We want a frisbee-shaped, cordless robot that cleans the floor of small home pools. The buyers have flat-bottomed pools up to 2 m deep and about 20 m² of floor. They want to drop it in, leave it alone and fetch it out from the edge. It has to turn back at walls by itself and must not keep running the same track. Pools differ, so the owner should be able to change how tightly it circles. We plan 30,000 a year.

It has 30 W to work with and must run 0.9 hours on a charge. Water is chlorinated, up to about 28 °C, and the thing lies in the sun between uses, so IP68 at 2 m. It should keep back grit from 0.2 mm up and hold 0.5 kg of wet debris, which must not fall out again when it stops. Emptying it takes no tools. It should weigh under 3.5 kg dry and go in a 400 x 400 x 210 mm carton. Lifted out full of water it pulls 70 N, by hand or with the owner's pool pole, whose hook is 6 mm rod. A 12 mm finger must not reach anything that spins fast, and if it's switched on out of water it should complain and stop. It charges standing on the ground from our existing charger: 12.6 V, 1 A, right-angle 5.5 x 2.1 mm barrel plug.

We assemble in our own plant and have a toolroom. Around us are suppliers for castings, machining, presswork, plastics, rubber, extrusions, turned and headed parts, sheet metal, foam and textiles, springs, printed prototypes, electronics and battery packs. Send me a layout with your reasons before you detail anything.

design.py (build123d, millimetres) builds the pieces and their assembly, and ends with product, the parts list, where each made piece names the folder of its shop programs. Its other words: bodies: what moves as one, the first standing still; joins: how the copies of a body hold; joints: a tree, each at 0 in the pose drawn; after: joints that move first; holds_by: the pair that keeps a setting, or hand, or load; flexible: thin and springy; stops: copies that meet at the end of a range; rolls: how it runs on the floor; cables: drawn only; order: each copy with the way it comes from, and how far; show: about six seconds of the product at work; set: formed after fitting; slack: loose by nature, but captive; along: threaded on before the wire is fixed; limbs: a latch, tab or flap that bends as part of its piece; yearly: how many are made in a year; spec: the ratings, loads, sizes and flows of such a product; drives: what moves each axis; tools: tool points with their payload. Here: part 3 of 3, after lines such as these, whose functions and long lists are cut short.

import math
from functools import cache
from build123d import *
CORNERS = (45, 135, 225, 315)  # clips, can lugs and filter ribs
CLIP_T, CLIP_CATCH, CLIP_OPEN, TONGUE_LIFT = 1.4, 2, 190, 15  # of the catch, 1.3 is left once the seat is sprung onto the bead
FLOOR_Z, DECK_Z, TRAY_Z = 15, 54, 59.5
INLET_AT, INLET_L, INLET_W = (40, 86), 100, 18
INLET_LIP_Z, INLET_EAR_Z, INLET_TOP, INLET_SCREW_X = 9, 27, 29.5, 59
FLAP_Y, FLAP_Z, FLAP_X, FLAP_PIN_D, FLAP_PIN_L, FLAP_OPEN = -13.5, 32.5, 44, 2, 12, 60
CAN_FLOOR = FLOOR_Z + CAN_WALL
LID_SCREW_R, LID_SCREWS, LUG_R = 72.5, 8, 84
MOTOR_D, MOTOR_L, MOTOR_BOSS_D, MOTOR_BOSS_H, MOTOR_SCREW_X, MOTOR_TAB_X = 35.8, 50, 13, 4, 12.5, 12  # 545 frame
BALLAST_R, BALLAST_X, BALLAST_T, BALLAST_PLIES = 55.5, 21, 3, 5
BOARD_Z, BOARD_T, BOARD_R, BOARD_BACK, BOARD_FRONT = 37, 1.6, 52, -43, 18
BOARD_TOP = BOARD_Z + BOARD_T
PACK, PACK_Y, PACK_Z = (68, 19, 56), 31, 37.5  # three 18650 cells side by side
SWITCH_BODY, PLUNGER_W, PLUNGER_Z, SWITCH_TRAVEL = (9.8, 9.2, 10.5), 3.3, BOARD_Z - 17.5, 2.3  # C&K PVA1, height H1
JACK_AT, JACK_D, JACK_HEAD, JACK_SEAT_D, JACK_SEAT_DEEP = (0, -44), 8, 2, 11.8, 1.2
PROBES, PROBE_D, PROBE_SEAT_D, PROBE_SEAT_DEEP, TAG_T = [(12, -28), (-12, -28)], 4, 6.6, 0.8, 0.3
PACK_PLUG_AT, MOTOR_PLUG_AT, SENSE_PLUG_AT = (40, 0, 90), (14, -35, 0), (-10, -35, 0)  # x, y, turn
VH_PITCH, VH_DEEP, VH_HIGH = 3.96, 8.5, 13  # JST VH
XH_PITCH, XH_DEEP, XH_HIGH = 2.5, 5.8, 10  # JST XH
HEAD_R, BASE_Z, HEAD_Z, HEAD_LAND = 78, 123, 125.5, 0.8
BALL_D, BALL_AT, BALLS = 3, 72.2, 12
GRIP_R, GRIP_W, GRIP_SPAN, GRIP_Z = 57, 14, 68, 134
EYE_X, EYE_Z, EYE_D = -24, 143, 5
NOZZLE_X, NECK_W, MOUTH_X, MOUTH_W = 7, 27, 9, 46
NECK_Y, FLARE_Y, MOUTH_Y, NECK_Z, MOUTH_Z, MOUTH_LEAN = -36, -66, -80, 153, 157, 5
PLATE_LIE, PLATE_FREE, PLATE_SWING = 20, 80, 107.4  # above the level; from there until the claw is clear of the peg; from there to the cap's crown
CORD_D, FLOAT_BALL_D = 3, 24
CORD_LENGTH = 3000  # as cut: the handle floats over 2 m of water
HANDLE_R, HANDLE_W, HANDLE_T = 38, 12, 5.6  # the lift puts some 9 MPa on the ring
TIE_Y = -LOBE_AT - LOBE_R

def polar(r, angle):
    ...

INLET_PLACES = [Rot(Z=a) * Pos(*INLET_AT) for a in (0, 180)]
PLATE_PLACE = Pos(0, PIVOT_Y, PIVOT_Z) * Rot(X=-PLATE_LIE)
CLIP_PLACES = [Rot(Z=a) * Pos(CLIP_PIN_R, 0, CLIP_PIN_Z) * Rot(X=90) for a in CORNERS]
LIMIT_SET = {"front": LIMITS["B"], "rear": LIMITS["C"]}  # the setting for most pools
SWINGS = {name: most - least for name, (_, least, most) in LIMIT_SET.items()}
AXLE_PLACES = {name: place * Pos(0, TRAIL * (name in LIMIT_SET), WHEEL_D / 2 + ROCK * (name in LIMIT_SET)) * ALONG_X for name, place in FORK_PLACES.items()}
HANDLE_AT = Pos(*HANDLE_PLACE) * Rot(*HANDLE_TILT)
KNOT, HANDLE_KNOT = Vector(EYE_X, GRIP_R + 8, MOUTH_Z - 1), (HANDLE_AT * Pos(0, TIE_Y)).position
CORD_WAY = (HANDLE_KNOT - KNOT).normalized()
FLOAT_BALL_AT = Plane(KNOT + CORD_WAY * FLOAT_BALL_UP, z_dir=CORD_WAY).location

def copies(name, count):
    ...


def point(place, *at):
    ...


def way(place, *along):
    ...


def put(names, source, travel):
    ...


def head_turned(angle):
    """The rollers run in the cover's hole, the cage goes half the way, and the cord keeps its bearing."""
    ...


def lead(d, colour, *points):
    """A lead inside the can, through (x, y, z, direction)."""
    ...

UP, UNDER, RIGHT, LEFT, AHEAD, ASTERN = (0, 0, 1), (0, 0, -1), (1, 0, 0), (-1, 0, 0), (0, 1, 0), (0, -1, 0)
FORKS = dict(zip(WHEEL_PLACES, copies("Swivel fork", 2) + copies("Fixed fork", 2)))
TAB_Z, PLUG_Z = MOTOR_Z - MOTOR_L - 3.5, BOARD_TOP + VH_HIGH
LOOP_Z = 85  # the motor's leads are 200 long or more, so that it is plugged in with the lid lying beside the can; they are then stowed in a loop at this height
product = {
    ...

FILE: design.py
    # Pack rail: 3S lithium, 11.1 V (12.6 V full), J1, 5 A fuse, then MOSFET Q2; 2.5 A running. The power switch carries only Q2's gate current, 0.1 mA, and cuts motor and controller.
    # 5 V rail: regulator U1, 50 mA, for the controller U2, the thermistor and the buzzer; diodes D2 and D3 feed it from the switched rail or from the charger.
    # Charging: 12.6 V 1 A from the socket by two leads to J3, through MOSFETs Q3 and Q4, back to back, and the fuse to the pack. U2 turns them on only between 0 and 45 C,
    # and off each second to look for the charger, so that the socket is dead without one.
    # Motor: MOSFET Q1 with flywheel diode D1 and a 50 milliohm shunt that cuts a stall at 5 A; two 0.75 mm2 leads from J2.
    # Water sensor: two electrodes, by two leads to J3 and inputs of U2. Pack thermistor: third lead to J1. No brake, encoder or fan.
    "cables": [
        *[lead(1.8, colour, (tab, -1.8, TAB_Z, ASTERN), (tab, -16, TAB_Z, ASTERN), (tab, -23, TAB_Z + 8, UP), (tab, -24, z - 8, UP), (tab - 8, -24, z, LEFT),
               (-33, -8, z, AHEAD), (-40, -1, z, LEFT), (-47, -8, z, ASTERN), (-18, -37, z, RIGHT), (x - 8, -37, z, RIGHT), (x, -36, z - 8, UNDER), (x, MOTOR_PLUG_AT[1], PLUG_Z, UNDER))
          for side, colour in ((1, "red"), (-1, "black")) for tab, x, z in [(side * MOTOR_TAB_X, MOTOR_PLUG_AT[0] + side * VH_PITCH / 2, LOOP_Z + 2 * side)]],
        *[lead(1.8, colour, (PACK[0] / 2, PACK_Y - 5, 76 + 3 * k, RIGHT), (PACK[0] / 2 + 9, PACK_Y - 13, 74 + 3 * k, ASTERN),
               (PACK_PLUG_AT[0], -k * VH_PITCH, PLUG_Z + 10, UNDER), (PACK_PLUG_AT[0], -k * VH_PITCH, PLUG_Z, UNDER))
          for k, colour in ((-1, "red"), (0, "white"), (1, "black"))],
        *[lead(1.2, colour, start, (x, BOARD_BACK - 6, BOARD_Z + 2, UP), (x, BOARD_BACK - 5, BOARD_TOP + XH_HIGH + 3, UP), (x, SENSE_PLUG_AT[1] - 6, BOARD_TOP + XH_HIGH + 9, AHEAD),
               (x, SENSE_PLUG_AT[1], BOARD_TOP + XH_HIGH, UNDER))
          for k, (colour, start) in enumerate((("blue", (PROBES[1][0], PROBES[1][1] - 11, CAN_FLOOR + 0.9, ASTERN)), ("black", (-2, JACK_AT[1] - 1, FLOOR_Z + 12.5, ASTERN)),
                                               ("red", (2, JACK_AT[1] - 1, FLOOR_Z + 12.5, ASTERN)), ("blue", (PROBES[0][0], PROBES[0][1] - 11, CAN_FLOOR + 0.9, ASTERN))))
          for x in [SENSE_PLUG_AT[0] + (k - 1.5) * XH_PITCH]],
        # The retrieving cord is tied round the head's front bar, passes the ball and is knotted behind the handle; only a short stretch of its length is drawn
        {"d": CORD_D, "finish": "white plastic", "through": [
            ["head", list(KNOT), ASTERN], ["head", [EYE_X, GRIP_R - 5, EYE_Z + 6.5], UNDER], ["head", [EYE_X, GRIP_R + 2, EYE_Z], AHEAD],
            ["head", [EYE_X, GRIP_R + 14, EYE_Z], AHEAD], ["head", [EYE_X, GRIP_R + 20.5, EYE_Z + 6.5], UP], ["head", list(KNOT), ASTERN]]},
        {"d": CORD_D, "finish": "white plastic", "through": [  # the knot's tail lies over the cap
            ["head", list(KNOT), LEFT], ["head", [EYE_X - 18, GRIP_R - 5, MOUTH_Z + 1], ASTERN], ["head", [EYE_X + 4, GRIP_R - 47, MOUTH_Z + 4], [0.6, -0.8, 0]]]},
        {"d": CORD_D, "length": CORD_LENGTH, "finish": "white plastic", "through": [
            ["head", list(KNOT), list(CORD_WAY)], *[["float ball", point(FLOAT_BALL_AT, 0, 0, z * FLOAT_BALL_D / 2), list(CORD_WAY)] for z in (-1, 1)],
            ["handle", list(HANDLE_KNOT - CORD_WAY * 14 - Vector(0, 0, 3)), list(CORD_WAY)],
            *[["handle", point(HANDLE_AT, 0, TIE_Y, z), way(HANDLE_AT, 0, 0, 1)] for z in (-HANDLE_T / 2, HANDLE_T / 2)],
            ["handle", point(HANDLE_AT, 0, TIE_Y + 3.5, HANDLE_T / 2 + 0.5), way(HANDLE_AT, 0, 0, -1)]]},
    ],
    "order": [
        put("Chassis-1", UP, 10),
        *[step for k, place in enumerate(INLET_PLACES, 1) for step in (
            {"group": f"inlet {k}", "steps": [put(f"Inlet-{k}", UP, 10), put(f"Flap-{k}", UP, 15),
                                              put(f"Flap pin-{2 * k - 1}", way(place, 1, 0, 0), 20), put(f"Flap pin-{2 * k}", way(place, -1, 0, 0), 20)]},
            put(f"@inlet {k}", UP, 70))],
        put(copies("Inlet screw", 4), UP, 60),
        put(copies("Brush strip", 2), UNDER, 20),
        put(copies("Brush screw", 4), UNDER, 25),
        put(copies("Drain valve", 2), UNDER, 25),
        put(copies("Drain screen", 2), UP, 60),
        *[step for k, (name, fork_copy) in enumerate(FORKS.items(), 1) for step in (
            {"group": f"{name} unit", "steps": [put(fork_copy, UP, 10), put(f"Wheel-{k}", UNDER, 40), put(f"Axle-{k}", way(AXLE_PLACES[name], 0, 0, 1), 40),
                                                *[put(f"Limit peg-{k}", UP, 15)] * (name in LIMIT_SET)]},
            put(f"@{name} unit", UNDER, 70))],
        {"group": "filter", "steps": [put("Filter frame-1", UP, 10), put("Filter mesh-1", UNDER, 20)]},
        put("@filter", UP, 30),
        {"group": "top", "steps": [
            put("Cover-1", UP, 10),
            put("Track ring-1", UP, 70),
            put(copies("Stop peg", 2), UP, 20),
            put(copies("Peg screw", 2), UNDER, 70),
            {"group": "head", "steps": [
                put("Head cap-1", UP, 10), put("Head base-1", UNDER, 30), put(copies("Head screw", 3), UNDER, 45),
                put("Ball cage-1", UNDER, 20), put(copies("Ball", BALLS), UNDER, 20),  # with the head upside down
                {"group": "plate", "steps": [put("Swing plate-1", UP, 10), put("Float-1", way(PLATE_PLACE, 0, 0, -1), 20), put(copies("Float screw", 2), way(PLATE_PLACE, 0, 0, -1), 20)]},
                put("@plate", UP, 40), put("Pivot pin-1", RIGHT, 45)]},
            put("@head", UP, 40),
            put(copies("Roller", 4), UNDER, 70),
            put(copies("Roller screw", 4), UNDER, 70),
            {"group": "drive", "steps": [
                put("Can-1", UP, 10),
                put("Button boot-1", UP, 90),
                put(["Socket O-ring-1", *copies("Electrode O-ring", 2)], UNDER, 15),
                put(["Charging socket-1", *copies("Electrode", 2)], UNDER, 25),
                put(["Socket nut-1", *copies("Solder tag", 2)], UP, 90),
                put(copies("Electrode nut", 2), UP, 90),
                put("Socket plug-1", UNDER, 15),
                *[put([f"Ballast plate-{2 * k + 1}", f"Ballast plate-{2 * k + 2}"], UP, 90) for k in range(BALLAST_PLIES)],
                put("Cradle-1", UP, 90),
                {"group": "board", "steps": [put("Control board-1", UP, 10), put(["Power switch-1", "Switch plunger-1"], UNDER, 20),
                                             put(["Battery header-1", "Motor header-1", "Base header-1"], UP, 20)]},
                put("@board", UP, 90),
                put(copies("Board screw", 4), UP, 90),
                put("Battery pack-1", UP, 70),
                put("Battery pad-1", UP, 20),
                put(["Battery plug-1", "Base plug-1"], UP, 70),
                put("Lid O-ring-1", UP, 15),
                {"group": "lid", "steps": [
                    put("Lid-1", UP, 10), put("Shaft seal-1", UNDER, 30), put("Shaft seal-2", UNDER, 30),
                    {"group": "motor", "steps": [put(["Motor-1", "Motor shaft-1"], UP, 10), put("Motor plate-1", UP, 65), put(copies("Motor screw", 2), UP, 20)]},
                    put("@motor", UNDER, 70), put(copies("Plate screw", 4), UNDER, 70)]},
                put("Motor plug-1", UP, 70),  # into the open can, with the lid lying beside it
                put("@lid", UP, 70),
                put(copies("Lid screw", LID_SCREWS), UP, 30),
                {"group": "impeller", "steps": [put("Impeller-1", UP, 10), put("Impeller shroud-1", UNDER, 15)]},
                put("@impeller", UP, 40),
                put("Impeller nut-1", UP, 20)]},
            put("@drive", UNDER, 110),
            put(copies("Lug screw", 4), UNDER, 100)]},
        put("@top", UP, 90),
        *[{"put": [f"Clip-{k}"], "path": [[0, 0, CLIP_CATCH + 0.3], [*polar(50, a), 0]]} for k, a in enumerate(CORNERS, 1)],
        *[put(f"Clip pin-{k}", way(place, 0, 0, 1), 60) for k, place in enumerate(CLIP_PLACES, 1)],
        # Ball and handle are threaded on the cord
        put("Float ball-1", UP, 30),
        put("Handle-1", UP, 30),
    ],
    "show": [
        {"move": {"button": SWITCH_TRAVEL, "impeller": 360, "flap 1": 45, "flap 2": 45, "swing plate": 15, "front swivel": SWINGS["front"]}, "seconds": 0.5},
        {"move": {"roll": 250, "impeller": 2520}, "seconds": 1.5, "steady": True},
        {"move": {"swing plate": PLATE_FREE, "impeller": 3600}, "seconds": 0.8},
        {"move": {**head_turned(170), "impeller": 5400}, "seconds": 1.2},
        {"move": {"swing plate": 15, "impeller": 6120}, "seconds": 0.5},
        {"move": {**head_turned(180), "front swivel": 0, "rear swivel": SWINGS["rear"], "impeller": 6480}, "seconds": 0.3},
        {"move": {"roll": 0, "impeller": 8640}, "seconds": 1.5, "steady": True},
    ],
    "spec": {
        "grams": 3000,
        "volts": 11.1, "watts": 30, "ip": 68, "run_hours": 0.9,
        # The robot is lifted by its cord, full of water
        "loads": [{"on": "Head cap-1", "newtons": 70, "way": UP, "at": [EYE_X, GRIP_R + 10, EYE_Z + EYE_D / 2]}],
        "flows": [{"of": "water", "bar": 0.02, "in": [*INLET_AT, INLET_LIP_Z + 2], "out": [NOZZLE_X, MOUTH_Y + 8, (HEAD_Z + MOUTH_Z) / 2], "open": {"flap 1": FLAP_OPEN}, "bore": 8}],
    },
}
